Kick-off: LED panel light on a folding stand

People who film and photograph alone, in small rooms, need a soft light they can carry in one bag and set up in a minute. We will make a slim LED panel light on a three-legged folding stand with a height-adjustable column. Plan on 20,000 a year.

The panel:
- Lit face at least 280 × 180 mm. Without bracket and batteries it stays within 380 × 270 mm, 50 mm deep over its controls, and 1.2 kg.
- Brightness and colour are set separately, from 3200 to 5600 K, on no more than 30 W.
- It works beside a microphone, so it must be silent. Indoor use, air up to 40 °C.
- Power comes from a 15 V adapter (5.5 × 2.5 mm plug, centre positive) or two 7.2 V camcorder batteries in series, base 70.8 × 38.5 mm, each sliding onto two pins.
- It tilts at least 45° each way, turns all round, and holds 3 N m about the tilt axis.
- It takes a 1/4-20 mounting screw.

The stand:
- The light's centre goes from 0.8 m or lower up to at least 1.4 m. Folded, without the light, the stand is no longer than 500 mm.
- It carries lights of up to 2 kg and takes 50 N downwards on its top, light included, without slipping.
- Its top fits 5/8 in (15.9 mm) lighting sockets and 1/4-20 threads.
- It stands upright with one foot on a 120 mm step.
- It does not tip on a floor sloping 6°, at any height and tilt, with two large batteries fitted.
- Setting up, aiming and folding need no tools.

We mould and assemble photographic accessories. Two limits: we buy drawn metal section in stock sizes only, and our board line places components on one side only.

## Design

**What the light asks of the stand**

I expect the panel to weigh about 1.05 kg, and two large batteries add 0.6 kg. Tilted well over, that is 16 N on a lever of some 0.10 m, or 1.6 N m. The 3 N m in the brief therefore leaves something for a knock. The other load is the 50 N on the stand's top. With the stand's own weight I take 60 N on the legs.

**Soft light in 50 mm**

The obvious panel has LEDs spread behind a diffuser. With 132 LEDs over a 316 × 211 mm face, they lie 22 mm apart and need about as much air in front to blend. Face, diffuser, air and board then take 27 mm. The driver bay and knobs need another 32 mm behind that, so the panel is 59 mm deep and fails. Halving the air gap takes four times the LEDs.

I light a 4 mm acrylic guide from its two long edges instead, with 66 LEDs on each. Lines lasered in its rear face scatter the light forwards, a white PET reflector returns what escapes, and a 1 mm opal polycarbonate diffuser hides the lines. The sheets and their heat spreader end 13.5 mm behind the front. The electronics bay ends at 30.5 mm and the knobs at 45.2 mm.

Silence rules out a fan. The LEDs give off about 13 W as heat, so both strips are taped to the flanges of one 1 mm aluminium tray that lies behind the whole face. The drop from flange to middle is 6.5 W × 0.116 m / (2 × 220 × 0.316 × 0.001), about 5 K, and a little more where openings narrow the tray. Because our line places parts on one side only, the driver board has no components on its back. It faces the tray across 2.9 mm, and two soft 4 mm pads carry most of the driver's 3.4 W across.

Warm and cool LEDs are pulsed in turn, so their powers never add: 2.3 A at about 9.4 V, plus the driver's loss, is 25 W.

The sheets lie loose, pressed forward by four foam pads. Across 225 mm the guide has 0.8 mm of room to grow, and across 325 mm it has 1.2 mm. Bezel and rear shell are ABS mouldings with 2 mm side walls, joined by twelve screws from behind. A brass 1/4-20 insert in the shell's lower edge takes the bracket, and two ribs carry its moment up into the electronics bay.

**Folding to half a metre**

Each leg hinges on a hub that slides on the base tube. A pair of braces ties it to a second hub riveted at the tube's foot, so the three legs open together. The usual way to fold is to let the legs hang down beside the column. With these legs the feet would then lie 165 mm below the lower hinges, and the folded stand would be 601 mm long. I run the hub down until it lands on the lower one, and the legs swing up to lie 5° off the column. That gives 447 mm. It asks for hub forks open at the top, and for braces spaced 4 mm off the legs so that they pass outside the hub.

The column has four tubes of 25, 22, 19 and 16 mm with 0.8 mm walls. Three tubes could also reach 1.4 m, but each would be about 50 mm longer and the stand would fold longer. These stock sizes leave 0.7 mm a side between tubes. A PVC sleeve 0.5 mm thick fills most of it, guides the tube's end, and stops the tube with 45 mm still engaged. The travels are 271, 281 and 289 mm. The 3 N m bends the 16 mm tube to 3000 / 138 = 22 MPa, and about 29 MPa across its pin hole, against a yield of about 170 MPa.

Inner legs of 16 mm tube slide 217 mm in outer legs of 19 mm. At the working angle of 55° that is 124 mm of height, enough for the step. At 43.5° it would be 157 mm, but the light could then tip on less than the 6° slope. A PVC sleeve round the base tube, 130.5 mm long, therefore stops the hub at 55°. It is glued on and backed by the lowest collar. The leg locks come near the floor at this angle, so the feet have 6 mm necks, which keep the locks 2 mm clear with the legs right in.

**Holding by hand force**

At each column joint a split nylon collar is screwed to the outer tube for good by its lower band. A wing knob closes the upper band on the inner tube. Only 0.2 N m on the M5 bolt gives 200 N, and 2π × 0.2 × 200 is about 250 N of grip, less what it takes to close the band.

The leg locks have cam levers, which open in a quarter turn. A draw screw sets their grip in assembly, until the lever takes 30 N. I set it by force because the grip depends on small differences in the bore. I estimate that a lock then holds over 400 N, against about 12 N along each leg.

At the working angle, with the legs drawn right out, the leg geometry pushes the hub down the tube with 2.5 times the load, or 149 N. At a friction of 0.2 on both sides of the tube, the lock bolt must press with about 370 N, which takes 0.38 N m. A bolt tip would dent a 0.8 mm wall, so it presses through a zinc saddle.

For tilt, a toothed joint would hold more but only in steps. I clamp a nylon tongue in a nylon fork with an M6 bolt. With 2 N m on the knob the bolt pulls 1.67 kN, and two faces at 0.2 and 8.6 mm radius hold 5.7 N m, less what it takes to close the fork. That is a hard twist: at 1 N m the joint holds less than 3 N m. For turning, a bolt tip runs in a waist in the spigot, so a slightly loosened light turns but cannot lift off.

**Making 20,000 a year**

Brackets, the lower hub, collars and levers are moulded in glass-filled nylon, with nut pockets along the mould's pull where they can be. Snap-in plugs and battery catches are acetal. The tubes are sawn, drilled and anodised 6063. Braces and tray are stamped, the spigot is turned, and the sliding hub and its saddle are die cast in zinc. The guide is laser cut and marked in one job. The wing knobs are moulded over bolts, and one mould serves both bolt lengths. Screws, rivets, switch, power socket, potentiometers, tape and thermal pads are bought.

The shell is filled on its own: insert, pins, catches, switch, socket, driver board. Sheets and tray go into the bezel, the strip leads are plugged in, and the shell closes over them. The bracket follows. On the stand, the lower hub is riveted on, then the sliding hub goes over the tube, which shuts in its saddle and nut, and the stop sleeve is glued on above it. Tubes and collars follow, then the legs and braces, and then the spigot, which is pressed in and pinned.

**Check against the brief**

- Lit face 316 × 206 mm, panel 345 × 240.5 × 45.2 mm: met.
- Panel mass, about 1.05 kg: an estimate, to be weighed.
- Power, about 25 W: met by sum. Brightness and colour have a knob each. The driver's regulation and the colour range need a bench test.
- Silence: there is no fan; any whine from the pulsed driver is to be tested.
- Air at 40 °C: to be tested. I estimate 74 °C at the tray's hottest edge. The brightness potentiometer sits at about its usual 70 °C rating, with no margin, so before release it must give way to a type rated higher or move away from the heat.
- Adapter and batteries: met on size. The bay is 71.3 mm clear for a 70.8 mm pack, which is close, so the fit is to be tested on moulded shells.
- Tilt 60° each way, turning all round: met. Holding 3 N m: not shown yet. The sum gives 5.7 N m, only with a hard twist of the knob, and the force that closes the fork must still be worked out and taken off; then the hold is to be tested.
- Light's centre from 0.67 to 1.51 m, folded length 447 mm: met.
- 2 kg and 50 N: met by the sums above, slip to be tested.
- Spigot and threads: met. The panel's screw engages 6.5 mm.
- 120 mm step: met, with 124 mm at 55°.
- 6° slope: met by sum, to be proved on a sloping floor because the weights are estimates. With the legs right in, the tipping edge is 181 mm from the column. At full height with the head upright, the centre of gravity is about 1.04 m up, which gives 9.9°. The head tilted right over moves it 1.65 kg × 99 mm / 2.8 kg = 58 mm towards the edge, at about 1.0 m up. The 123 mm left give 7.0°. With the legs at 43.5° the edge would be 155 mm out, and the 97 mm left at 1.04 m would give only 5.3°. A falling light can hurt someone, so the angle is kept by the fixed stop above the hub and not by the instructions.
- No tools in use: met. Whether one person sets it up in a minute has yet to be timed.

The brief sets no light level. My rough estimate is 560 to 760 lux at 1 m, which may disappoint and wants measuring early.

I accept some other weak spots. The panel's mounting screw is reached only with the tilt joint apart. Opening the panel means renewing the thermal pads. The sliding hub may mark the tube's anodising in time. A broken nut slot in that hub I do not accept, because it lets the stand sink under the light, and so the hub is zinc. In glass-filled nylon the slot would take 1 N m on the knob with room to spare, but at 2 N m its sharp corners would be at the nylon's strength, about 110 MPa. I take 3 N m as the hardest twist a hand can give this knob. That puts 1.5 × 110 = 165 MPa on the corners, and die-cast zinc breaks at about 280 MPa. This covers a single twist: zinc also creeps and tires, so lasting and repeated clamping remain to be calculated. The three column collars take the same knob in nylon, and a broken one would let the light drop too. Their ears and nut pockets must be checked at 3 N m before release, and made thicker or of metal if they fall short.

design.py (build123d, millimetres) builds the pieces and their assembly, and ends with product, the parts list, where each made piece names the folder of its shop programs. Its other words: bodies: what moves as one, the first standing still; joins: how the copies of a body hold; joints: a tree, each at 0 in the pose drawn; stops: copies that meet at the end of a range; loops: pins that close a linkage; springs: their two ends; cables: drawn only; order: each copy with the way it comes from, and how far; show: about six seconds of the product at work; carries: the load of its use; yearly: how many are made in a year; spec: the ratings, loads, sizes and flows of such a product. Part 1 of 2:

FILE: design.py
"""Edge-lit bi-colour LED panel on a folding light stand."""

from math import asin, copysign, cos, degrees, radians, sin

from build123d import *


DRAFT = 1
UP = (Align.CENTER, Align.CENTER, Align.MIN)
DOWN = (Align.CENTER, Align.CENTER, Align.MAX)
ALONG_X, ALONG_Y = (0, 90, 0), (90, 0, 0)

# Column
TUBES, TUBE_WALL = (25, 22, 19, 16), 0.8
LENGTHS = (332, 345, 355, 355)
RISES = (300, 104, 211)  # of each tube's top over the one below
OVERLAP, SLEEVE_T, SLEEVE_GAP = 45, 0.5, 0.05  # a stop sleeve keeps this much of each tube in the next
PLAY, LOCK_PLAY = 0.2, 0.1
BAND, BAND_SLOT, SLIT, COLLAR_WALL = 13.5, 2, 2.5, 3
EAR_D, EAR_W, EAR_OUT = 13, 11, 1.5
FIX_Z, FIX_SEAT, NUT_SEAT = -BAND_SLOT - BAND / 2, 6.5, 6
COLLAR_TURNS, COLLAR_SIDES = (228, 106, 60), (-1, 1, 1)  # where the ears point, and the knob's side
PLUG_L, PLUG_END, PLUG_PLAY, PEG_D, PEG_Z, BARB = 14, 2, 0.2, 4, 10, 0.8
SPIGOT_D, SPIGOT_L, STUD_L, SHANK_L = 15.9, 26, 7, 25  # 5/8 in lighting spigot
WAIST_D, WAIST_Z, WAIST_W, SPIGOT_PIN_D, SPIGOT_PIN_L, SPIGOT_PIN_Z = 13, 9, 8, 3, 12, -10
SHANK_D, RELIEF_D, RELIEF_W, SPIGOT_CHAMFER = TUBES[3] - 2 * TUBE_WALL + 0.05, 4.7, 2, 0.8  # the shank is knurled and pressed in
QUARTER, QUARTER_PITCH = 6.35, 1.27  # 1/4-20 UNC
HEX = {4: (7, 2.8, 3.2), 5: (8, 3.5, 4.7), 6: (10, 4, 5.2)}  # across flats, head, nut
KNOB_HUB, KNOB_H, KNOB_SEAT = 8, 19, 12
CLAMP_BOLT, LOCK_BOLT, TILT_BOLT = 35, 25, 45

# Legs
LEG_TURNS, LEG_ANGLE, LEG_REACH = (2, 122, 242), 55, 422  # drawn at the upper stop of the leg hub: the legs stand no steeper
FOLDED = 175  # leg angle at the lower stop: the legs fold up along the column
STOP_D, STOP_L = 28, 130.5  # sleeve on the base tube, from the leg hub's upper stop to the large collar
LEG_D, INNER_LEG_D, LEG_TOP, LOCK_AT, INNER_LEG_L = 19, 16, 6, 377, 282
FOOT_D, FOOT_NECK = 17, 6
FOOT_STEM, FOOT_SQUEEZE = 18, 0.5
PIVOT_R, HUB_R, HUB_H, HUB_CHEEK, HUB_LOCK_TURN = 32, 16, 26, 12.1, 60
HUB_BOSS, HUB_NUT, SHOE_R, SHOE_W, SHOE_H, SHOE_PAD, SHOE_LIP = 25, 15.5, 15, 18, 18, 7.6, 3.7  # lock of the leg hub
SHOE_PARTING = (SHOE_R**2 - SHOE_W**2 / 4) ** 0.5
BASE_CHEEK, BASE_LOW, BASE_FLOOR, BASE_RIVET_Z = 13.4, 11, 3, 3
BRACE_AT, BRACE_L, BRACE_W, BRACE_T, SPACER_L = 110, 136, 14, 2, 4
BRACE_Y = LEG_D / 2 + SPACER_L + 0.1  # the braces stand off to pass outside the leg hub as the stand folds
PIVOT_HOLE = 4.2
GRIPS = {"Base rivet": 2 * HUB_R, "Brace rivet": 2 * (BRACE_Y + BRACE_T) + 0.2, "Leg rivet": 2 * HUB_CHEEK + 0.2}
LOCK_BAND, LOCK_EAR, LEVER_W, LEVER_SWING = 20, 5.25, 14, 90
CAM_R, CAM_THROW, CAM_OVER, BARREL_D, BARREL_L, DRAW_SEAT = 6.5, 1.2, 8, 7, 19.5, 6
CAM_X = 16
CAM_Y = -LOCK_EAR - CAM_R - CAM_THROW * cos(radians(CAM_OVER))  # as the shut cam first touches; the draw screw is then set about one turn tighter, until the lever takes 30 N

# Tilt bracket, about the tilt axis
TILT, TONGUE_R, TONGUE_W, FORK_W, KNUCKLE_W, KNUCKLE_H, KNUCKLE_PLATE = 60, 10, 17.6, 17.9, 27, 17.5, 3
KEY_X, KEY_D, KEY_H = 11, 4, 2  # two pegs keep the head from turning on its screw
SOCKET_TOP, SOCKET_ROOF, SOCKET_END, SOCKET_BORE = -11, -14.5, -55, 16.2  # takes a 5/8 in spigot
SOCKET_LOCK_Z = SOCKET_ROOF - STUD_L - SPIGOT_L + WAIST_Z
SOCKET_NUT, SOCKET_BOSS, TILT_NUT = 9.6, 18.6, 11.5

# Light head: z is the depth behind its face, y is up
HEAD_W, HEAD_H, HEAD_T, CORNER, BEZEL_W = 345, 240, 30.5, 6, 14.5
WALL, FACE, SEAM, RIM = 2, 2.5, 9, 16.5
FLOOR = RIM - WALL
CASE_SCREWS = [(x, y) for x in (-167, 167) for y in (-105, -35, 35, 105)]
SCREW_SEAT, PILOT = 11.5, 2.3
EDGE_X, EDGE_Y, EDGE_BOSS, EDGE_SEAT, EDGE_PILOT = 56, HEAD_H / 2 - 2.4, 4.7, 13.5, 1.7  # screws of the long edges
EDGE_SCREWS = [(x, y) for x in (-EDGE_X, EDGE_X) for y in (-EDGE_Y, EDGE_Y)]
STACK_W, STACK_H, DIFFUSER_T, GUIDE_T, REFLECTOR_T = 325.4, HEAD_H - 15, 1, 4, 0.3
GUIDE_Z = FACE + DIFFUSER_T
MARKS = [k * (1.2 + 0.01 * abs(k)) for k in range(-58, 59)]
MARK_L, MARK_W, MARK_DEPTH = 316, 0.15, 0.3
PADS, PAD_W, PAD_T = [(x, y) for x in (-140, 140) for y in (-60, 60)], 20, 4
PAD_SEAT = GUIDE_Z + GUIDE_T + REFLECTOR_T + 0.68 * PAD_T
TRAY_L, TRAY_H, TRAY_T, TRAY_BEND, TRAY_Y, TAPE_T = 316, 11, 1, 1, HEAD_H / 2 - 3.8, 0.2
TRAY_Z, NOTCH_W, NOTCH_Y = FACE + TRAY_H, 9, HEAD_H / 2 - 7.5  # its back, and the notches round the edge screws
TRAY_RIBS = [(x, s * (TRAY_Y + 1.4)) for x in (-140, 0, 140) for s in (-1, 1)]
STRIP_L, STRIP_W, STRIP_T, STRIP_Z = 314, 9, 0.8, 7.1
STRIP_PADS, STRIP_ROW = (-9, -5, -1, 3), -2.4  # warm plus and minus, cool plus and minus
BAY_W, BAY_H, BAY_Y = 210, 112, -55  # electronics bay
MOUNT_Y, MOUNT_Z, INSERT_D = -HEAD_H / 2 - 0.5, 21, 8
SPINE_X, SPINE_T, SPINE_L, SPINE_KNEE, SPINE_Z = 2.5, 1.5, 110, -31, 23  # two ribs up the bay from the insert's boss
PACK_W, PACK_L, PACK_X, PACK_END, PACK_Z = 38.8, 71.3, 78, -91, 22  # bays for NP-F batteries
CONTACTS = [x + s * 15.5 for x in (-PACK_X, PACK_X) for s in (-1, 1)]
CONTACT_D, CONTACT_HOLE, CONTACT_Z, CONTACT_COLLAR, CONTACT_NOSE, CONTACT_TAIL = 2.5, 2.34, 26, 4, 6, 7.5
CONTACT_SEAT, CLIP_AT, CLIP_GROOVE, CLIP_T = PACK_END - 1.1, 2.5, 1.9, 0.5  # the collar lies under the end wall's face, an E-clip behind it
TAIL_D, TERMINAL_AT, TERMINAL_L = 2.36, 3.5, 8  # the tail takes a 0.093 in crimp socket
LUGS = [(x + s * (PACK_W / 2 - 0.5), PACK_END + y) for x in (-PACK_X, PACK_X) for s in (-1, 1) for y in (12, 52)]
CATCH_W, CATCH_L, CATCH_LIFT, CATCH_TRAVEL, WELL_Z, SPRING_L = 16, 18, 2, 2.5, 13, 7
PAWL_L, BUTTON_H = 7.5, 1.5  # the button lies beyond the pack's travel
CATCHES = [(x, PACK_END + PACK_L + CATCH_L / 2) for x in (-PACK_X, PACK_X)]
WINDOWS = [((0, -73), 80, 36)] + [(at, CATCH_W + 7, CATCH_L + 7) for at in CATCHES] + [(at, PAD_W + 4, PAD_W + 4) for at in PADS]  # in the tray
DRIVER_W, DRIVER_H, DRIVER_T, DRIVER_Y, DRIVER_Z = 104, 48, 1.6, -28, 18
DRIVER_HOLES = [(x, y) for x in (-47, 47) for y in (-19, 19)]
COOLED, COOLED_L, COOLED_W, GAP_PAD_T = [(-4, 9), (-26, -7)], 50, 12, 4  # thermal pads behind the driver's regulators and inlet diodes, clear of its leads
POTS, POT_PINS, POT_LUGS = [(-37, 8), (37, 8)], [(x, -7.5) for x in (-2.5, 0, 2.5)], [(-4.8, 0), (4.8, 0)]
POT_HOLE, POT_SLOT = 1.1, (2.2, 1.3)
POWER_PLUG, LED_PLUGS = (-38, -14.8), [(-13, -17.8), (7, -17.8)]  # first pin of each socket
POWER_PITCH, LED_PITCH = 2.5, 2  # JST XH and PH
SWITCH_AT, JACK_AT, JACK_FLATS = (-25, -77), (25, -77), 11
RIBS = [(x, 1) for x in (-124, -44, 44, 124)] + [(-124, -1), (124, -1)]  # upper and lower half
VENTS = [(x, y) for x in range(-152, 153, 8) for y in (-102, 102) if y > 0 or abs(x) > BAY_W / 2 + 5]
BAY_VENTS = [(x, y) for x in range(-20, 21, 5) for y in (-98, -22)]


def brace_angle(angle):
    """Lean of the braces at a leg angle."""
    return degrees(asin(BRACE_AT * sin(radians(angle)) / BRACE_L))


def hub_gap(angle):
    """Height of the leg hinges over the brace hinges at a leg angle."""
    return BRACE_AT * cos(radians(angle)) + BRACE_L * cos(radians(brace_angle(angle)))


def drafted(outline, z0, z1, at, taper):
    """An outline at z0, drawn out to z1 with draft."""
    with BuildPart() as part:
        extrude(outline, amount=abs(z1 - z0))
        if taper:
            draft(part.faces().sort_by(Axis.Z)[1:-1], Plane.XY, taper)
    return Location((*at, z0), (0 if z1 > z0 else 180, 0, 0)) * part.part


def block(w, h, r, z0, z1, at=(0, 0), taper=DRAFT):
    with BuildSketch() as outline:
        RectangleRounded(w, h, r)
    return drafted(outline.sketch, z0, z1, at, taper)


def boss(d, z0, z1, at=(0, 0), taper=DRAFT, flats=False):
    with BuildSketch() as outline:
        RegularPolygon(d / 2, 6, major_radius=False, rotation=30) if flats else Circle(d / 2)
    return drafted(outline.sketch, z0, z1, at, taper)


def make_tube(d, length, holes):
    with BuildPart() as tube:
        with BuildSketch():
            Circle(d / 2)
            Circle(d / 2 - TUBE_WALL, mode=Mode.SUBTRACT)
        extrude(amount=length)
        for hole, z in holes:
            with Locations((0, 0, z)):
                Cylinder(hole / 2, d, rotation=ALONG_X, mode=Mode.SUBTRACT)
    return tube.part


# Diameter, length and cross holes (diameter, height) of each tube
BASE_TUBE = TUBES[0], LENGTHS[0], [(PIVOT_HOLE, BASE_LOW - BASE_FLOOR + BASE_RIVET_Z)]
SECOND_TUBE = TUBES[1], LENGTHS[1], [(PEG_D, PEG_Z)]
THIRD_TUBE = TUBES[2], LENGTHS[2], [(PEG_D, PEG_Z)]
TOP_TUBE = TUBES[3], LENGTHS[3], [(PEG_D, PEG_Z), (SPIGOT_PIN_D, LENGTHS[3] + SPIGOT_PIN_Z)]
OUTER_LEG = LEG_D, LEG_TOP + LOCK_AT, [(PIVOT_HOLE, LEG_TOP), (PIVOT_HOLE, LEG_TOP + BRACE_AT)]
INNER_LEG = INNER_LEG_D, INNER_LEG_L, [(PEG_D, PEG_Z)]


def make_sleeve(tube):
    """Guides a tube's end in the next larger tube, and stops under the collar."""
    return make_ring(tube + 2 * SLEEVE_GAP, tube + 2 * (SLEEVE_GAP + SLEEVE_T), OVERLAP)


def make_plug(tube):
    """Snaps into a tube; its flange backs the stop sleeve."""
    shank, flange = (tube - PLUG_PLAY) / 2 - TUBE_WALL, tube / 2 + SLEEVE_GAP + SLEEVE_T
    with BuildPart() as plug:
        with BuildSketch(Plane.XZ):
            Polygon((0, PEG_Z - 2), (shank + BARB, PEG_Z - 2), (shank + BARB, PEG_Z), (shank, PEG_Z + 2), (0, PEG_Z + 2), align=None)
        revolve(axis=Axis.Z)
        with Locations((0, 0, PEG_Z)):
            Cylinder(PEG_D / 2 - 0.25, tube + 2, rotation=ALONG_X, mode=Mode.INTERSECT)
        Cylinder(shank, PLUG_L, align=UP)
        Cylinder(flange, PLUG_END, align=DOWN)
        chamfer(plug.edges().group_by(Axis.Z)[0] + plug.edges().group_by(Axis.Z)[-1], 0.4)
        add(boss(2 * shank - 3.6, PLUG_L, -PLUG_END, taper=0.5), mode=Mode.SUBTRACT)
        for y in (-3.2, 3.2):  # slots free the two snap arms
            add(block(tube + 2, 1.3, 0.3, PLUG_L, 1.5, (0, y), 0.5), mode=Mode.SUBTRACT)
        with Locations((0, shank + 0.8, 0)):  # a flat sinks the gate
            Box(tube, 2, PLUG_END, align=(Align.CENTER, Align.MIN, Align.MAX), mode=Mode.SUBTRACT)
    return plug.part


def make_collar(tube, side=1, cam=False):
    """Split collar: the lower band is screwed on the tube, the upper one clamps the next smaller."""
    r, top = tube / 2 + COLLAR_WALL, LOCK_BAND if cam else BAND
    x, across = CAM_X if cam else r + EAR_OUT, Rot(90 * side, 0, 0)  # across: z toward the screw heads
    with BuildPart() as collar:
        with Locations((0, 0, top)):
            Cylinder(r, top + BAND_SLOT + BAND, align=DOWN)
        fillet(collar.edges().filter_by(GeomType.CIRCLE), 1)
        for s in (-1, 1):
            add(across * boss(EAR_D, 0, s * EAR_W, (x, side * FIX_Z)))
            add(across * (block(EAR_D, top - 0.3, 0.6, 0, s * LOCK_EAR, (x, top / 2)) if cam else boss(EAR_D, 0, s * EAR_W, (x, side * top / 2))))
            add(across * block(40, BAND_SLOT + 0.4, 0.9, s * (r + 1), 0, (20, -side * BAND_SLOT / 2), 0.7), mode=Mode.SUBTRACT)
        if cam:  # a seat for the draw screw's head, and forked lugs that guide the barrel pin
            add(across * boss(9, 1 - LOCK_EAR, -DRAW_SEAT, (x, top / 2)))
            for z in (1.5, top - 1.5):
                add(across * block(EAR_D - 0.4, 2.5, 0.6, LOCK_EAR - 1, 2 - CAM_Y, (x, z), 0.5))
                add(across * block(BARREL_D + 0.3, 3, 0.2, 2 - CAM_Y, -CAM_Y - BARREL_D / 2 - CAM_THROW - 0.2, (x, z), 0.5), mode=Mode.SUBTRACT)
        Cylinder((tube - 3 + (LOCK_PLAY if cam else PLAY)) / 2, top, align=UP, mode=Mode.SUBTRACT)
        Cylinder(tube / 2 + 0.02, 2 * BAND, align=DOWN, mode=Mode.SUBTRACT)
        with Locations((0, 0, -BAND_SLOT - BAND)):  # lead-in
            Cone(tube / 2 + 0.4, tube / 2 - 0.1, 1, align=UP, mode=Mode.SUBTRACT)
        with Locations((r, 0, 0)):
            Box(2 * r, SLIT, 4 * top, mode=Mode.SUBTRACT)
        for z, d in ((FIX_Z, 4.5), (top / 2, 4.5 if cam else 5.5)):
            for s in (-1, 1):
                add(across * boss(d + 0.1, s * EAR_W, 0, (x, side * z), 0.6), mode=Mode.SUBTRACT)
        add(across * boss(7.6, EAR_W, FIX_SEAT, (x, side * FIX_Z)), mode=Mode.SUBTRACT)
        for z, d in [(FIX_Z, 4)] + [(top / 2, 5)] * (not cam):
            add(across * boss(HEX[d][0] + 0.1, -EAR_W, -NUT_SEAT, (x, side * z), flats=True), mode=Mode.SUBTRACT)
    return collar.part


def make_wing_knob(d, span, dome):
    """Moulded over the head of a hexagon bolt."""
    hub = d + 7
    with BuildPart() as knob:
        with BuildSketch(Plane.XY.offset(KNOB_HUB)) as wing:
            Polygon((span / 2, 3), (0, hub / 2 + 1.5), (-span / 2, 3), (-span / 2, -3), (0, -hub / 2 - 1.5), (span / 2, -3), align=None)
            fillet(wing.vertices().filter_by(lambda v: abs(v.X) < 1), 7)
            fillet(wing.vertices().filter_by(lambda v: abs(v.X) > span / 2 - 1), 2.5)
        extrude(amount=KNOB_H - KNOB_HUB, taper=2)
        with Locations((0, 0, KNOB_H - dome)):
            Cylinder(dome, span, rotation=ALONG_Y, mode=Mode.INTERSECT)
        add(boss(hub, KNOB_HUB, 0))
        for s in (-1, 1):  # cored wings
            add(block(span / 2 - hub / 2 - 3, 3.8, 1.5, KNOB_HUB, KNOB_H - 5, (s * (span / 4 + hub / 4 - 0.8), 0), 2), mode=Mode.SUBTRACT)
        with Locations((0, 0, KNOB_SEAT)):
            add(make_bolt(d, KNOB_SEAT + 5), mode=Mode.SUBTRACT)
    return knob.part


def make_clamp_knob():
    return make_wing_knob(5, 32, 40)


def make_tilt_knob():
    return make_wing_knob(6, 35, 150)


def lock_slot():
    """Open downward, for the nut and the middle of the shoe."""
    low, wide = -HUB_H / 2, HEX[5][0] + 0.5
    return Rot(0, 0, HUB_LOCK_TURN) * (block(5.6, wide, 0.3, low, SHOE_H / 2 + 0.3, (HUB_NUT - 2.3, 0), 0.5) + block(8, wide, 0.3, low, 5, (HUB_NUT + 1.2, 0), 0.5))


def shoe_pockets():
    """Open upward, for the wings of the shoe."""
    high, low, wide = HUB_H / 2, -SHOE_H / 2 - 0.3, SHOE_W / 2 - 3.5
    wings = [block(10, wide, 0.3, high, low, (SHOE_R - 4, s * (3.9 + wide / 2)), 0.5) & boss(2 * SHOE_R + 1, high, low, taper=0.5) for s in (-1, 1)]
    return [Rot(0, 0, HUB_LOCK_TURN) * wing for wing in wings]


def leg_hub_moulding():
    """Slides on the base tube; the origin is level with the leg hinges. The forks are open above, so that the legs fold up."""
    high, tip, lock = HUB_H / 2, PIVOT_R + 8, Rot(0, 0, HUB_LOCK_TURN)
    with BuildPart() as hub:
        add(block(tip, 2 * HUB_CHEEK + 0.1, 1, 0, high, (tip / 2, 0), 0.6))
        add(block(60, LEG_D + 0.6, 2, high, 0, (40, 0), 0.6), mode=Mode.SUBTRACT)
        with BuildSketch(Plane.XZ):
            Polygon((tip - 5, high), (tip, high - 7), (tip, high), align=None)
        extrude(amount=20, both=True, mode=Mode.SUBTRACT)
        with PolarLocations(0, 3):
            add(hub.part)
        add(boss(2 * HUB_R + 0.3, 0, high, taper=0.6))
        add(lock * (boss(2 * SHOE_R + 7, 0, high, taper=0.6) & block(20, SHOE_W + 7, 1, 0, high, (SHOE_R, 0), 0.6)))  # wall round the shoe
        mirror(about=Plane.XY)
        add([lock * block(10, 15, 1.5, 0, z, (HUB_BOSS - 5, 0), 0.6) for z in (-high, 8.5)])  # boss of the lock knob
        add([boss(TUBES[0] + PLAY + 0.25, z, 0, taper=0.55) for z in (-high, high)], mode=Mode.SUBTRACT)
        add([lock_slot(), *shoe_pockets()], mode=Mode.SUBTRACT)
    return hub.part


def make_leg_hub():
    with BuildPart() as hub:
        add(leg_hub_moulding())
        with PolarLocations(PIVOT_R, 3):
            Cylinder(PIVOT_HOLE / 2, 40, rotation=ALONG_Y, mode=Mode.SUBTRACT)
        with PolarLocations(HUB_NUT, 1, HUB_LOCK_TURN):
            Cylinder(2.75, 20, rotation=ALONG_X, mode=Mode.SUBTRACT)
    return hub.part


def make_hub_shoe():
    """A saddle that spreads the lock bolt's force round the thin tube. The tube shuts it in the hub, and its lip shuts in the nut"""
    side = Plane.YZ.location
    with BuildPart() as shoe:
        add([side * block(SHOE_W, SHOE_H, 1, SHOE_PARTING, x) for x in (5, HUB_NUT)])
        Cylinder(SHOE_R, SHOE_H, mode=Mode.INTERSECT)
        add(side * block(SHOE_PAD, SHOE_H, 1, SHOE_PARTING, HUB_NUT))
        add(side * block(SHOE_PAD, SHOE_LIP, 1, SHOE_PARTING, HUB_NUT + 4, (0, (SHOE_LIP - SHOE_H) / 2)))
        Cylinder(TUBES[0] / 2, SHOE_H, mode=Mode.SUBTRACT)
    return shoe.part


def brace_hub_moulding():
    """Cups the end of the base tube; the origin is level with the brace hinges. The leg hub lands on it when the legs are folded."""
    high, tip, y = hub_gap(FOLDED) - HUB_H / 2, PIVOT_R + 8, BASE_CHEEK + 0.1
    with BuildSketch() as cheek:
        Polygon((9, 6.2), (16, 6.2), (22, y - 3.7), (tip, y - 3.7), (tip, y), (21, y), (15.5, 10.2), (9, 10.2), align=None)
        fillet(cheek.vertices(), 1)
    with BuildPart() as hub:
        add(drafted(cheek.sketch, -BASE_LOW, high, (0, 0), 0.6))
        mirror(about=Plane.XZ)
        with BuildSketch(Plane.XZ):
            Polygon((PIVOT_R - 4, high), (tip + 1, 4), (tip + 1, high), align=None)
        extrude(amount=20, both=True, mode=Mode.SUBTRACT)
        with PolarLocations(0, 3):
            add(hub.part)
        add(boss(2 * HUB_R + 0.2, -BASE_LOW, high, taper=0.6))
        add(boss(TUBES[0] + 0.55, high, BASE_FLOOR - BASE_LOW, taper=0.53), mode=Mode.SUBTRACT)
    return hub.part


def make_brace_hub():
    with BuildPart() as hub:
        add(brace_hub_moulding())
        with PolarLocations(PIVOT_R, 3):
            Cylinder(PIVOT_HOLE / 2, 40, rotation=ALONG_Y, mode=Mode.SUBTRACT)
        with Locations((0, 0, BASE_RIVET_Z)):
            Cylinder(PIVOT_HOLE / 2, 2 * HUB_R + 2, rotation=ALONG_X, mode=Mode.SUBTRACT)
    return hub.part


def make_brace():
    with BuildPart() as brace:
        with BuildSketch():
            SlotCenterToCenter(BRACE_L, BRACE_W, rotation=90)
            with GridLocations(0, BRACE_L, 1, 2):
                Circle(PIVOT_HOLE / 2, mode=Mode.SUBTRACT)
        extrude(amount=BRACE_T)
    return brace.part

def make_lever():
    """Cam lever of a leg lock, shut, about the leg's axis: its tail rests on the lock body."""
    bend, thick, rest = 45, 3.6, 248
    centre = Vector(LEG_D / 2 + COLLAR_WALL + thick / 2 - bend, 0).rotate(Axis.Z, rest)
    with BuildPart() as lever:
        with BuildSketch() as outline:
            with BuildLine():
                tail = CenterArc(centre, bend, rest - 18, 45)
            SlotArc(tail, thick)
            with Locations(Vector(CAM_X, CAM_Y) + Vector(0, CAM_THROW).rotate(Axis.Z, -CAM_OVER)):
                Circle(CAM_R)
            fillet(outline.vertices().sort_by_distance((CAM_X - CAM_R, CAM_Y, 0))[0], 2)
        extrude(amount=LEVER_W / 2, taper=0.5)
        mirror(about=Plane.XY)
        with Locations((CAM_X, CAM_Y)):
            Cylinder(BARREL_D / 2 + 0.1, LEVER_W, mode=Mode.SUBTRACT)
            with Locations((7.7, 8)):  # the draw screw swings in this slot
                Box(20, 20, 4.6, mode=Mode.SUBTRACT)
    return lever.part


def make_barrel_pin():
    with BuildPart() as pin:
        Cylinder(BARREL_D / 2, BARREL_L)
        Cylinder(2, BARREL_D, rotation=ALONG_Y, mode=Mode.SUBTRACT)  # M4
    return pin.part


def make_foot():
    with BuildPart() as foot:
        with Locations((0, 0, FOOT_NECK)):
            Sphere(FOOT_D / 2, arc_size1=0, align=UP)
        Cylinder(FOOT_D / 2, FOOT_NECK, align=UP)
        Cylinder(INNER_LEG_D / 2 - TUBE_WALL + FOOT_SQUEEZE, FOOT_STEM, align=DOWN)
        chamfer(foot.edges().group_by(Axis.Z)[0], 1.2)
        add(boss(9, -FOOT_STEM, 6), mode=Mode.SUBTRACT)
    return foot.part


def make_spigot():
    r, waist, shank = SPIGOT_D / 2, WAIST_D / 2, SHANK_D / 2
    low, high, top = WAIST_Z - WAIST_W / 2, WAIST_Z + WAIST_W / 2, SPIGOT_L + STUD_L
    with BuildPart() as spigot:
        with BuildSketch(Plane.XZ) as half:
            Polygon((0, -SHANK_L), (shank, -SHANK_L), (shank, 0), (r, 0), (r, low), (waist, low), (waist, high), (r, high), (r, SPIGOT_L),
                    (RELIEF_D / 2, SPIGOT_L), (RELIEF_D / 2, SPIGOT_L + RELIEF_W), (QUARTER / 2, SPIGOT_L + RELIEF_W), (QUARTER / 2, top), (0, top), align=None)
            chamfer(half.vertices().filter_by(lambda v: (v.X, v.Y) in ((shank, -SHANK_L), (r, SPIGOT_L), (QUARTER / 2, top))), SPIGOT_CHAMFER)
        revolve(axis=Axis.Z)
        with Locations((0, 0, SPIGOT_PIN_Z)):
            Cylinder(SPIGOT_PIN_D / 2, SPIGOT_D, rotation=ALONG_X, mode=Mode.SUBTRACT)
    return spigot.part


def nut_slot():
    """Blind, so that its floor centres the nut of the pan lock"""
    return Plane.YZ.location * block(5.2, HEX[5][0] + 0.5, 0.4, 12, -4.7, (SOCKET_NUT + 2.5, SOCKET_LOCK_Z), 0.5)


def make_socket():
    side, r = Plane.YZ.location, SOCKET_BORE / 2
    with BuildPart() as socket:
        with BuildSketch(Plane.XZ) as half:
            Polygon((0, SOCKET_TOP), (0, SOCKET_ROOF), (r - 0.1, SOCKET_ROOF), (r, SOCKET_ROOF - 9), (r, SOCKET_END + 14), (r + 0.14, SOCKET_END),
                    (11, SOCKET_END), (11.6, SOCKET_TOP - 11), (14.2, SOCKET_TOP), align=None)
            fillet(half.vertices().filter_by(lambda v: v.X > 10), 1)
        revolve(axis=Axis.Z)
        for s in (-1, 1):
            add(side * block(2 * TONGUE_R, 40, TONGUE_R - 0.01, 0, s * TONGUE_W / 2, (0, TONGUE_R - 20), 0.5) & Pos(0, 0, SOCKET_TOP) * Box(40, 40, 40, align=UP, mode=Mode.PRIVATE))
            add(side * block(10, 15, 2, 0, s * 7.5, (SOCKET_BOSS - 5, SOCKET_LOCK_Z)))
            add(side * boss(14.5, s * TONGUE_W / 2, s * 1.5), mode=Mode.SUBTRACT)  # cored tongue
            add(side * block(14.3, 10, 1, s * TONGUE_W / 2, s * 1.5, (0, SOCKET_TOP + 5.2)), mode=Mode.SUBTRACT)
        add(nut_slot(), mode=Mode.SUBTRACT)
        with Locations(*[(-1, SOCKET_NUT + y, SOCKET_LOCK_Z + s * z) for y, z in ((2.5, HEX[5][0] / 2 + 0.35), (-0.05, 3.3)) for s in (-1, 1)]):  # crush ribs, 0.15 into the nut
            Cylinder(0.5, 8, rotation=ALONG_X)
        Cylinder(3.3, TONGUE_W, rotation=ALONG_X, mode=Mode.SUBTRACT)
        with Locations((0, SOCKET_BOSS, SOCKET_LOCK_Z)):
            Cylinder(2.75, 2 * SOCKET_BOSS, rotation=ALONG_Y, mode=Mode.SUBTRACT)
    return socket.part


def make_knuckle():
    """Fork under the head: its cheeks spring on the tongue, and three ribs between them end the tilt."""
    r = TONGUE_R
    with BuildPart() as knuckle:
        with BuildSketch(Plane.YZ):
            Circle(r)
            Polygon((-r, 0), (r, 0), (r + 0.3, KNUCKLE_H), (-r - 0.3, KNUCKLE_H), align=None)
        extrude(amount=KNUCKLE_W / 2, both=True)
        with Locations((KNUCKLE_W / 2, 0, 0)):
            Cone(7.8, 7.5, 2.5, rotation=ALONG_X, align=UP)
        with BuildSketch(Plane.YZ):
            Circle(r + 0.3)
            with PolarLocations(0, 2, -TILT - 90, 4 * TILT):
                Rectangle(40, 2 * r, align=(Align.MIN, Align.CENTER))
        extrude(amount=FORK_W / 2, both=True, mode=Mode.SUBTRACT)
        for x in (0.8 - FORK_W / 2, -3, 3, FORK_W / 2 - 0.8):
            add(block(1.6, 30, 0.3, 4, KNUCKLE_H - KNUCKLE_PLATE, (x, 0), 0.5), mode=Mode.SUBTRACT)
        add(boss(12.4, 4, KNUCKLE_H - KNUCKLE_PLATE), mode=Mode.SUBTRACT)
        add([boss(KEY_D, KNUCKLE_H, KNUCKLE_H + KEY_H, (x, 0), 2) for x in (-KEY_X, KEY_X)])
        Cylinder(3.3, KNUCKLE_H, align=UP, mode=Mode.SUBTRACT)
        Cylinder(3.3, 40, rotation=ALONG_X, mode=Mode.SUBTRACT)
        add(Plane.YZ.location * boss(HEX[6][0] + 0.1, KNUCKLE_W / 2 + 2.5, TILT_NUT, flats=True), mode=Mode.SUBTRACT)
    return knuckle.part


def inward(at, step):
    """A point near a long edge, moved toward the middle of the head."""
    return at[0], at[1] - copysign(step, at[1])


def make_bezel():
    with BuildPart() as bezel:
        add(block(HEAD_W, HEAD_H, CORNER, SEAM, 0))
        fillet(bezel.edges().group_by(Axis.Z)[0], 3)
        add(block(HEAD_W - 2 * WALL, HEAD_H - 2 * WALL, CORNER - WALL, SEAM, FACE), mode=Mode.SUBTRACT)
        add(block(HEAD_W - 2 * BEZEL_W, HEAD_H - 2 * BEZEL_W, 1.5, 0, FACE, taper=0), mode=Mode.SUBTRACT)
        add(block(HEAD_W - 2 * BEZEL_W + 6, HEAD_H - 2 * BEZEL_W + 6, 4.5, 0, 1.5, taper=63.4), mode=Mode.SUBTRACT)
        for at in CASE_SCREWS:
            add(boss(7.4, FACE, SEAM, at))
            add(boss(PILOT + 0.1, SEAM, 1.4, at, 0.6), mode=Mode.SUBTRACT)
        for x in (-1, 1):  # ribs that set the tray's ends and keep the stack off the LEDs
            for y in (-1, 1):
                add(block(2, 5.6, 0.4, FACE, SEAM, (x * (TRAY_L / 2 + 1.4), y * (STACK_H / 2 + 3.2))))
        add([block(1.4, 2.2, 0.4, FACE, SEAM - 1.5, at) for at in TRAY_RIBS])
        add(block(HEAD_W - WALL, HEAD_H - WALL, CORNER - WALL / 2, SEAM, SEAM - 1.5, taper=0)
            - block(HEAD_W - 2 * WALL - 0.4, HEAD_H - 2 * WALL - 0.4, CORNER - WALL, SEAM, 0, taper=0), mode=Mode.SUBTRACT)
        add([block(EDGE_BOSS + 1, EDGE_BOSS - 0.4, 1, FACE, SEAM, inward(at, 0.2)) for at in EDGE_SCREWS])
        add([boss(EDGE_PILOT, SEAM, FACE + 0.5, at, 0) for at in EDGE_SCREWS], mode=Mode.SUBTRACT)
    return bezel.part


def shell_form(inset):
    """The rear shell as a solid, less a wall of inset all round."""
    with BuildPart() as form:
        add(block(HEAD_W - 2 * inset, HEAD_H - 2 * inset, CORNER - inset, SEAM, RIM - inset))
        fillet(form.edges().group_by(Axis.Z)[-1], 3 - inset)
        add(block(BAY_W - 2 * inset, BAY_H - 2 * inset, 6 - inset, SEAM, HEAD_T - inset, (0, BAY_Y)))
        add(block(32 - 2 * inset, 24 - 4 * inset, 3 - inset, SEAM, HEAD_T - inset, (0, MOUNT_Y + 11.5)))
        for x in (-PACK_X, PACK_X):
            add(block(PACK_W + 0.3 + 2 * inset, 100 + 3.5 * inset, 1 + inset, HEAD_T, PACK_Z - inset, (x, PACK_END + 49.9)), mode=Mode.SUBTRACT)
        for at in PADS:  # dimples that squeeze the foam
            add(block(PAD_W - 2 + 2 * inset, PAD_W - 2 + 2 * inset, 1 + inset, RIM, PAD_SEAT + WALL - inset, at), mode=Mode.SUBTRACT)
    return form.part


def lug_windows():
    """Openings under the battery lugs, through which the core forms them and their lead-in."""
    under = PACK_Z + 2.2
    with BuildPart() as window:
        add(block(3, 8, 0.7, PACK_Z - WALL - 1, under, taper=3))
        with BuildSketch(Plane.YZ):
            Polygon((0, under), (3.1, under), (3.1, under + 1.1), align=None)
        extrude(amount=1.1, both=True)
    return [Pos(at) * window.part for at in LUGS]


def spine_ribs():
    """Carry the head's tilting moment from the insert's boss to the top wall of the bay; they taper to pass over the wires and the driver board."""
    low, foot, top = TRAY_Z + 0.1, BAY_Y - SPINE_L / 2 + WALL, BAY_Y + SPINE_L / 2
    with BuildPart() as rib:
        add(block(SPINE_T, SPINE_L, 0.3, HEAD_T - WALL, low, (0, BAY_Y), 0.5))
        with BuildSketch(Plane.YZ):
            Polygon((foot, low), (top, low), (top, SPINE_Z), (SPINE_KNEE, SPINE_Z), align=None)
        extrude(amount=SPINE_T, both=True, mode=Mode.SUBTRACT)
    return [Pos(x, 0) * rib.part for x in (-SPINE_X, SPINE_X)]


def make_shell():
    with BuildPart() as shell:
        add(shell_form(0))
        add(block(HEAD_W - WALL - 0.2, HEAD_H - WALL - 0.2, CORNER - WALL / 2, SEAM, SEAM - 1.3, taper=0))  # tongue
        add(shell_form(WALL), mode=Mode.SUBTRACT)
        add(block(HEAD_W - 2 * WALL, HEAD_H - 2 * WALL, CORNER - WALL, SEAM, 0, taper=0), mode=Mode.SUBTRACT)
        add([boss(8.4, FLOOR + 0.5, SEAM, at) for at in CASE_SCREWS])
        add([boss(6, RIM, SCREW_SEAT, at) + boss(3.2, SEAM, RIM, at, 0) for at in CASE_SCREWS], mode=Mode.SUBTRACT)
        # The screws of the long edges lie in open pockets, and the tongue gives way to the bezel's bosses
        add([block(EDGE_BOSS + 2, 6, 0.3, SEAM, SEAM - 2, at, 0) for at in EDGE_SCREWS], mode=Mode.SUBTRACT)
        add([block(EDGE_BOSS + 3, 5.8, 1, FLOOR + 0.5, EDGE_SEAT - 1.5, inward(at, 1.2)) for at in EDGE_SCREWS])
        add([block(EDGE_BOSS + 1, EDGE_BOSS - 0.4, 1, EDGE_SEAT - 1.5, SEAM, inward(at, 0.2)) for at in EDGE_SCREWS])
        add([block(4.8, 10, 2.2, RIM, EDGE_SEAT, inward(at, -2.6)) + boss(2.5, SEAM, RIM, at, 0) for at in EDGE_SCREWS], mode=Mode.SUBTRACT)
        # Ribs hold the tray down
        add([block(1.2, NOTCH_Y + 1, 0.3, FLOOR, TRAY_Z + 0.1, (x, s * (NOTCH_Y - 1) / 2)) for x, s in RIBS])
        # Boss, ribs, flat seat and hole of the 1/4-20 insert
        add(block(15, 10, 1, HEAD_T - WALL, TRAY_Z + 0.1, (0, MOUNT_Y + 7)))
        add(spine_ribs())
        with Locations((0, MOUNT_Y, MOUNT_Z)):
            Box(40, 5, 40, align=(Align.CENTER, Align.MAX, Align.CENTER), mode=Mode.SUBTRACT)
            Cylinder(INSERT_D / 2, 19, rotation=ALONG_Y, mode=Mode.SUBTRACT)
            with Locations((-KEY_X, 0), (KEY_X, 0)):
                Cylinder(KEY_D / 2 + 0.15, 2 * KEY_H + 0.6, rotation=ALONG_Y, mode=Mode.SUBTRACT)
        # Posts of the driver board, and openings for the controls
        add([boss(6.2, HEAD_T - WALL, DRIVER_Z, (x, y + DRIVER_Y)) for x, y in DRIVER_HOLES])
        add([boss(PILOT, DRIVER_Z, HEAD_T - WALL - 0.5, (x, y + DRIVER_Y), 0) for x, y in DRIVER_HOLES], mode=Mode.SUBTRACT)
        with BuildSketch(Plane.XY.offset(HEAD_T)):
            with Locations(*[(x, y + DRIVER_Y) for x, y in POTS]):
                Circle(3.65)
            with Locations(JACK_AT):
                Circle(6.1)
                with GridLocations(0, JACK_FLATS + 1.2, 1, 2):
                    Rectangle(8, 1, mode=Mode.SUBTRACT)
            with Locations(SWITCH_AT):
                Rectangle(19.4, 13)
        extrude(amount=-WALL, mode=Mode.SUBTRACT)
        # Battery bays: lugs, contact holes, and the well of each catch with slots for its barbs
        add([block(2, 6, 0.3, PACK_Z + 2, PACK_Z + 4.2, at) for at in LUGS])
        add(lug_windows(), mode=Mode.SUBTRACT)
        with Locations(*[Location((x, CONTACT_SEAT, CONTACT_Z), (-90, 0, 0)) for x in CONTACTS]):
            Cylinder(CONTACT_HOLE / 2, 10, mode=Mode.SUBTRACT)
            Cylinder(CONTACT_COLLAR / 2 + 0.1, 2, align=UP, mode=Mode.SUBTRACT)
        add([block(CATCH_W + 3.8, CATCH_L + 3.8, 1.5, PACK_Z - WALL, WELL_Z, at) for at in CATCHES])
        add([block(CATCH_W + 0.6, CATCH_L + 0.6, 0.3, PACK_Z, WELL_Z + 1.5, at, 0.7) for at in CATCHES], mode=Mode.SUBTRACT)
        with Locations(*[(x + s * (CATCH_W / 2 - 1.1), y, WELL_Z) for x, y in CATCHES for s in (-1, 1)]):
            Box(2.6, CATCH_L + 0.4, 3, mode=Mode.SUBTRACT)
        with Locations(*[(x, y, RIM) for x, y in VENTS]):
            Box(2.5, 22, 2 * WALL, mode=Mode.SUBTRACT)
        with Locations(*[(x, y, HEAD_T) for x, y in BAY_VENTS]):
            Box(2.5, 16, 2 * WALL, mode=Mode.SUBTRACT)
    return shell.part


def make_sheet(w, h, thickness):
    with BuildPart() as sheet:
        with BuildSketch():
            RectangleRounded(w, h, 1)
        extrude(amount=thickness)
    return sheet.part


def make_light_guide():
    with BuildPart() as guide:
        add(make_sheet(STACK_W, STACK_H, GUIDE_T))
        with Locations(*[(0, y, GUIDE_T) for y in MARKS]):
            Box(MARK_L, MARK_W, MARK_DEPTH, align=DOWN, mode=Mode.SUBTRACT)
    return guide.part


def make_heat_tray():
    """Carries an LED strip on each flange and spreads their heat behind the whole face; its back lies on z = 0."""
    with BuildPart() as tray:
        with BuildSketch(Plane.YZ) as section:
            Rectangle(2 * TRAY_Y, TRAY_H, align=(Align.CENTER, Align.MIN))
            fillet(section.vertices().group_by(Axis.Y)[0], TRAY_BEND + TRAY_T)
            with Locations((0, TRAY_T)):
                RectangleRounded(2 * (TRAY_Y - TRAY_T), 2 * TRAY_H, TRAY_BEND, align=(Align.CENTER, Align.MIN), mode=Mode.SUBTRACT)
        extrude(amount=TRAY_L / 2, both=True)
        with BuildSketch():
            with GridLocations(2 * EDGE_X, 2 * NOTCH_Y + 20, 2, 2):
                RectangleRounded(NOTCH_W, 20, 1)
            for at, w, h in WINDOWS:
                with Locations(at):
                    RectangleRounded(w, h, 2)
        extrude(amount=TRAY_H, mode=Mode.SUBTRACT)
    return tray.part


def make_driver_board():
    with BuildPart() as board:
        add(make_sheet(DRIVER_W, DRIVER_H, DRIVER_T))
        with BuildSketch():
            with Locations(*DRIVER_HOLES):
                Circle(1.6)
            with Locations(*POTS):
                with Locations(*POT_PINS):
                    Circle(POT_HOLE / 2)
                with Locations(*POT_LUGS):
                    SlotOverall(*POT_SLOT, rotation=90)
        extrude(amount=DRIVER_T, mode=Mode.SUBTRACT)
    return board.part


def make_control_knob():
    with BuildPart() as knob:
        add(boss(22, 0, 14, taper=3))
        fillet(knob.edges().group_by(Axis.Z)[-1], 1)
        with PolarLocations(10.9, 16):
            add(boss(2.4, 14, 2), mode=Mode.SUBTRACT)
        add(boss(17.5, 0, 12, taper=3), mode=Mode.SUBTRACT)
        add(boss(9.4, 12, 5.5))
        with BuildSketch(Plane.XY.offset(5.5)):  # for a 6 mm D shaft
            Circle(3.08)
            with Locations((0, 4.58)):
                Rectangle(8, 6, mode=Mode.SUBTRACT)
        extrude(amount=6.8, taper=0.55, mode=Mode.SUBTRACT)
        with Locations((0, 1.9, 6), (-2.94, -1.7, 6), (2.94, -1.7, 6)):  # crush ribs, 0.2 tight
            Cylinder(0.5, 6.5, align=UP)
    return knob.part


def make_catch():
    """Stands up along y behind a battery, which meets its +z end; the origin is in the floor of the bay."""
    x, low = CATCH_W / 2, WELL_Z - PACK_Z
    with BuildPart() as catch:
        with BuildSketch():
            Polygon((0, -0.5), (x - 1.2, -0.5), (x - 1.2, low - 2), (x, low - 2), (x + 0.8, low - 0.5), (x + 0.8, low), (x, low),
                    (x, CATCH_LIFT + BUTTON_H), (0, CATCH_LIFT + BUTTON_H), align=None)
            mirror(about=Plane.YZ)
        extrude(amount=CATCH_L / 2, taper=0.5)
        mirror(about=Plane.XY)
        add(block(2 * CATCH_W, 10, 1, CATCH_L / 2, CATCH_L / 2 - PAWL_L, (0, CATCH_LIFT + 4.9), 0.8), mode=Mode.SUBTRACT)
        add(Rot(-90, 0, 0) * boss(9.4, 0, -5))
        add(Rot(-90, 0, 0) * boss(6.8, -5, -0.5), mode=Mode.SUBTRACT)
    return catch.part


def make_contact():
    with BuildPart() as pin:
        Cylinder(TAIL_D / 2, CONTACT_TAIL, align=DOWN)  # knurled under the collar
        Cylinder(CONTACT_COLLAR / 2, 1, align=UP)
        Cylinder(CONTACT_D / 2, CONTACT_NOSE, align=UP)
        chamfer(pin.edges().group_by(Axis.Z)[0] + pin.edges().group_by(Axis.Z)[-1], 0.4)
        add(Pos(0, 0, -CLIP_AT - CLIP_T - 0.05) * make_ring(CLIP_GROOVE, CONTACT_COLLAR, CLIP_T + 0.05), mode=Mode.SUBTRACT)
    return pin.part


def make_clip():
    with BuildPart() as clip:
        add(make_ring(CLIP_GROOVE, 4.5, CLIP_T))
        Box(0.85 * CLIP_GROOVE, 4.5, 2, align=(Align.CENTER, Align.MAX, Align.CENTER), mode=Mode.SUBTRACT)
    return clip.part


def make_ring(bore, d, length):
    with BuildPart() as ring:
        Cylinder(d / 2, length, align=UP)
        Cylinder(bore / 2, length, align=UP, mode=Mode.SUBTRACT)
    return ring.part


def make_bolt(d, length):
    with BuildPart() as bolt:
        add(boss(HEX[d][0], 0, HEX[d][1], taper=0, flats=True))
        Cylinder(d / 2, length, align=DOWN)
        chamfer(bolt.edges().group_by(Axis.Z)[0], 0.6)
    return bolt.part


def make_nut(d):
    with BuildPart() as nut:
        add(boss(HEX[d][0], 0, HEX[d][2], taper=0, flats=True))
        Cylinder(d / 2, 20, mode=Mode.SUBTRACT)
    return nut.part


def make_screw(d, length, head, high, edge, key):
    with BuildPart() as screw:
        Cylinder(head / 2, high, align=UP)
        fillet(screw.edges().group_by(Axis.Z)[-1], edge)
        Cylinder(d / 2, length, align=DOWN)
        chamfer(screw.edges().group_by(Axis.Z)[0], 0.45)
        add(boss(key, high, high * 0.45, taper=0, flats=True), mode=Mode.SUBTRACT)
    return screw.part


def make_rivet(grip, crown=1.2):
    """Semi-tubular, with its end rolled over."""
    with BuildPart() as rivet:
        with BuildSketch(Plane.XZ) as half:
            with BuildLine():
                Polyline((3.5, 0.3), (3.5, 0), (2, 0), (2, -grip), (3, -grip), (3, -grip - 0.9), (1.4, -grip - 0.9), (1.4, 0.2 - grip), (0, 0.8 - grip), (0, crown))
                TangentArc((0, crown), (3.5, 0.3), tangent=(1, 0))
            make_face()
            fillet(half.vertices().group_by(Axis.Y)[0], 0.6)
        revolve(axis=Axis.Z)
    return rivet.part


def make_spring_pin():
    with BuildPart() as pin:
        Cylinder(SPIGOT_PIN_D / 2, SPIGOT_PIN_L, align=DOWN)
        chamfer(pin.edges().filter_by(GeomType.CIRCLE), 0.4)
        Cylinder(0.9, SPIGOT_PIN_L, align=DOWN, mode=Mode.SUBTRACT)
    return pin.part


def make_pot_body():
    """Held by its soldered lugs, with no nut on the bush"""
    with BuildPart() as body:
        Box(9.5, 10.6, 10, align=UP)
        with Locations((0, -6, 5)):
            Box(8.5, 4.5, 1.6)
        with Locations(*[(x, y, 1) for x, y in POT_PINS + POT_LUGS]):
            Cylinder(0.48, 9)
        Cylinder(3.5, 15, align=UP)
        add(boss(6.1, 8, 15, taper=0), mode=Mode.SUBTRACT)
    return body.part


def make_pot_shaft():
    with BuildPart() as shaft:
        add(boss(6, 8.1, 25, taper=0))
        with Locations((0, 4.5, 25)):
            Box(6, 6, 7, align=DOWN, mode=Mode.SUBTRACT)
    return shaft.part

def make_switch_housing():
    with BuildPart() as housing:
        add(make_sheet(21, 15, 2))
        Box(18.9, 12.7, 12.5, align=DOWN)
        with BuildSketch(Plane.XZ):  # snap wedges
            Polygon((-10.2, -2.9), (-9.4, -8), (9.4, -8), (10.2, -2.9), (9.4, -1.6), (-9.4, -1.6), align=None)
        extrude(amount=2.9, both=True)
        Box(16.9, 11.3, 9.2, mode=Mode.SUBTRACT)
        with Locations((0, 0, 1)):
            Cylinder(0.65, 12.2, rotation=ALONG_Y, mode=Mode.SUBTRACT)
        with Locations((0, 0, -12.5), (7, 0, -12.5)):
            Box(0.8, 4.8, 7.5, align=DOWN)
    return housing.part


def make_switch_rocker():
    with BuildPart() as rocker:
        with BuildSketch(Plane.XZ):
            Circle(8.3)
            Polygon((0, 1.3), (-8.3, 2.8), (-8.3, -2), (8.3, -2), (8.3, 2.8), align=None, mode=Mode.INTERSECT)
        extrude(amount=5.5, both=True)
        Cylinder(0.6, 12.1, rotation=ALONG_Y)
    return rocker.part


def make_jack():
    with BuildPart() as jack:
        Cylinder(6, 14, align=DOWN)
        Box(12, JACK_FLATS, 14, align=DOWN, mode=Mode.INTERSECT)
        Cylinder(6.9, 2, align=UP)
        add(boss(6.3, 2, -8, taper=0), mode=Mode.SUBTRACT)
        add(boss(2.45, -8, 1, taper=0))
        with Locations((0, -4, -14), (0, 0, -14), (0, 4, -14)):  # sleeve, centre pin, break contact
            Box(2.2, 0.4, 4.5, align=DOWN)
    return jack.part


def make_jack_nut():
    with BuildPart() as nut:
        add(boss(14, 0, -4.3, taper=0, flats=True))
        Cylinder(6, 10, mode=Mode.SUBTRACT)
    return nut.part


# Places in the product
HUB_Z = FOOT_D / 2 + LEG_REACH * cos(radians(LEG_ANGLE))
BASE_Z = HUB_Z - hub_gap(LEG_ANGLE)
BRACE_ANGLE = brace_angle(LEG_ANGLE)
TOPS = [BASE_Z - BASE_LOW + BASE_FLOOR + LENGTHS[0] + sum(RISES[:k]) for k in range(4)]
TUBE_Z = [top - length for top, length in zip(TOPS, LENGTHS)]
SPIGOT_Z = TOPS[3]
TILT_Z = SPIGOT_Z + SPIGOT_L + STUD_L - SOCKET_ROOF
TURNS = [Rot(0, 0, a) for a in LEG_TURNS]
LEGS = [turn * Pos(PIVOT_R, 0, HUB_Z) * Rot(0, 180 - LEG_ANGLE, 0) * Rot(0, 0, -90) for turn in TURNS]  # z down the leg, x along its hinge
BRACES = [turn * Pos(PIVOT_R, 0, BASE_Z) * Rot(0, BRACE_ANGLE, 0) * Rot(90, 0, 0) for turn in TURNS]  # y up the brace, z along its hinge
LOCKS = [leg * Pos(0, 0, LOCK_AT) for leg in LEGS]
CAMS = [lock * Pos(CAM_X, CAM_Y, LOCK_BAND / 2) for lock in LOCKS]
INNER_LEG_AT = LEG_REACH - FOOT_NECK - INNER_LEG_L
SMALL_ENDS = [leg * Pos(0, 0, INNER_LEG_AT) for leg in LEGS] + [Pos(0, 0, TUBE_Z[3])]
COLLARS = [Pos(0, 0, z) * Rot(0, 0, a) for z, a in zip(TOPS, COLLAR_TURNS)]
EARS = [place * Pos(x, 0, 0) * Rot(90 * side, 0, 0) * Rot(0, 0, 90 - 90 * side)  # z toward the screw heads
        for place, x, side in zip(COLLARS + LOCKS, [d / 2 + COLLAR_WALL + EAR_OUT for d in TUBES[:3]] + [CAM_X] * 3, COLLAR_SIDES + (1, 1, 1))]
HUB_LOCK = TURNS[0] * Pos(0, 0, HUB_Z) * Rot(0, 0, HUB_LOCK_TURN) * Rot(ALONG_X) * Rot(0, 0, 90)
SOCKET_LOCK = Pos(0, 0, TILT_Z + SOCKET_LOCK_Z) * Rot(-90, 0, 0)
KNUCKLE = Pos((TONGUE_W - FORK_W) / 2, 0, TILT_Z)  # the nut's cheek lies on the tongue; the knob closes the play of the other
TILT_AXIS = KNUCKLE * Rot(0, -90, 0)  # z toward the knob
KNOBS = [ear * Pos(0, BAND / 2, EAR_W + 1) * Rot(0, 0, a) for ear, a in zip(EARS, (25, 80, 90))] + [
    HUB_LOCK * Pos(0, 0, HUB_NUT + LOCK_BOLT - KNOB_SEAT), SOCKET_LOCK * Pos(0, 0, WAIST_D / 2 + LOCK_BOLT - KNOB_SEAT),
    TILT_AXIS * Pos(0, 0, KNUCKLE_W / 2 + 1.6)]
HEAD = KNUCKLE * Plane((0, -MOUNT_Z, KNUCKLE_H - MOUNT_Y), x_dir=(-1, 0, 0), z_dir=(0, 1, 0)).location
EDGES = [HEAD * Rot(0, 0, a) * Pos(0, -TRAY_Y, 0) for a in (0, 180)]  # lower and upper lit edge, y inward
STRIPS = [edge * Pos(0, TRAY_T + TAPE_T, STRIP_Z) * Rot(-90, 0, 0) for edge in EDGES]
DRIVER = HEAD * Pos(0, DRIVER_Y, DRIVER_Z - DRIVER_T)
DIALS = [DRIVER * Pos(x, y, DRIVER_T) for x, y in POTS]
SWITCH, JACK = HEAD * Pos(*SWITCH_AT, HEAD_T), HEAD * Pos(*JACK_AT, HEAD_T)
PINS = [HEAD * Pos(x, CONTACT_SEAT, CONTACT_Z) * Rot(-90, 0, 0) for x in CONTACTS]
WELLS = [HEAD * Pos(x, y, PACK_Z) for x, y in CATCHES]

if __name__ == "__main__":
    plugs, sleeves = [make_plug(d) for d in TUBES[1:]], [make_sleeve(d) for d in TUBES[1:]]
    outer_leg, inner_leg, lock_body = make_tube(*OUTER_LEG), make_tube(*INNER_LEG), make_collar(LEG_D, cam=True)
    lever, barrel, foot, brace, knob = make_lever(), make_barrel_pin(), make_foot(), make_brace(), make_clamp_knob()
    fix_screw, draw_screw, tapping = make_screw(4, 16, 7, 4, 0.4, 3), make_screw(4, 20, 7, 4, 0.4, 3), make_screw(2.9, 9.5, 5.5, 2.4, 1.2, 2)
    hub_rivet, brace_rivet, spacer = make_rivet(GRIPS["Leg rivet"], 0.8), make_rivet(GRIPS["Brace rivet"]), make_ring(4.3, 8, SPACER_L)
    nut4, nut5, washer, clamp_bolt, lock_bolt = make_nut(4), make_nut(5), make_ring(5.3, 10, 1), make_bolt(5, CLAMP_BOLT), make_bolt(5, LOCK_BOLT)
    tape, strip, pad = make_sheet(STRIP_L, STRIP_W, TAPE_T), make_sheet(STRIP_L, STRIP_W, STRIP_T), make_sheet(PAD_W, PAD_W, PAD_T)
    pot, shaft, dial, contact = make_pot_body(), make_pot_shaft(), make_control_knob(), make_contact()
    catch, spring, clip, terminal = make_catch(), make_ring(5, 6, SPRING_L), make_clip(), make_ring(TAIL_D - 0.06, 3.6, TERMINAL_L)
    edge_screw, gap_pad = make_screw(2.2, 9.5, 4.2, 1.8, 0.9, 1.5), make_sheet(COOLED_L, COOLED_W, GAP_PAD_T)
    assembly = Compound(children=[
        TURNS[1] * Pos(0, 0, TUBE_Z[0]) * make_tube(*BASE_TUBE),  # Base tube-1
        Pos(0, 0, TUBE_Z[1]) * make_tube(*SECOND_TUBE),  # Second tube-1
        Pos(0, 0, TUBE_Z[2]) * make_tube(*THIRD_TUBE),  # Third tube-1
        Pos(0, 0, TUBE_Z[3]) * make_tube(*TOP_TUBE),  # Top tube-1
        Pos(0, 0, TUBE_Z[1]) * plugs[0],  # Large plug-1
        Pos(0, 0, TUBE_Z[2]) * plugs[1],  # Middle plug-1
        *[place * plugs[2] for place in SMALL_ENDS],  # Small plug
        Pos(0, 0, TUBE_Z[1]) * sleeves[0],  # Large sleeve-1
        Pos(0, 0, TUBE_Z[2]) * sleeves[1],  # Middle sleeve-1
        *[place * sleeves[2] for place in SMALL_ENDS],  # Small sleeve
        COLLARS[0] * make_collar(TUBES[0], COLLAR_SIDES[0]),  # Large collar-1
        COLLARS[1] * make_collar(TUBES[1], COLLAR_SIDES[1]),  # Middle collar-1
        COLLARS[2] * make_collar(TUBES[2], COLLAR_SIDES[2]),  # Small collar-1
        *[ear * Pos(0, FIX_Z, FIX_SEAT) * fix_screw for ear in EARS],  # Fixing screw
        *[ear * Pos(0, FIX_Z, -NUT_SEAT - HEX[4][2]) * nut4 for ear in EARS],  # Fixing nut
        *[place * knob for place in KNOBS[:5]],  # Wing knob
        *[place * Pos(0, 0, KNOB_SEAT) * clamp_bolt for place in KNOBS[:3]],  # Clamp bolt
        *[place * Pos(0, 0, KNOB_SEAT) * lock_bolt for place in KNOBS[3:5]],  # Lock bolt
        *[place * Pos(0, 0, -1) * washer for place in KNOBS[:3]],  # Clamp washer
        *[ear * Pos(0, BAND / 2, -NUT_SEAT - HEX[5][2]) * nut5 for ear in EARS[:3]],  # Knob nut
        HUB_LOCK * Pos(0, 0, HUB_NUT + 0.2) * nut5,  # Knob nut-4
        SOCKET_LOCK * Pos(0, 0, SOCKET_NUT + 0.3) * Rot(0, 0, 90) * nut5,  # Knob nut-5
        TURNS[0] * Pos(0, 0, HUB_Z) * make_leg_hub(),  # Leg hub-1
        Pos(0, 0, HUB_Z + HUB_H / 2) * make_ring(TUBES[0] + 2 * SLEEVE_GAP, STOP_D, STOP_L),  # Hub stop-1
        TURNS[0] * Pos(0, 0, HUB_Z) * Rot(0, 0, HUB_LOCK_TURN) * make_hub_shoe(),  # Hub shoe-1
        TURNS[1] * Pos(0, 0, BASE_Z) * make_brace_hub(),  # Brace hub-1
        TURNS[1] * Pos(-HUB_R, 0, BASE_Z + BASE_RIVET_Z) * Rot(0, -90, 0) * make_rivet(GRIPS["Base rivet"]),  # Base rivet-1
        *[leg * Pos(0, 0, -LEG_TOP) * outer_leg for leg in LEGS],  # Outer leg
        *[leg * Pos(0, 0, INNER_LEG_AT) * inner_leg for leg in LEGS],  # Inner leg
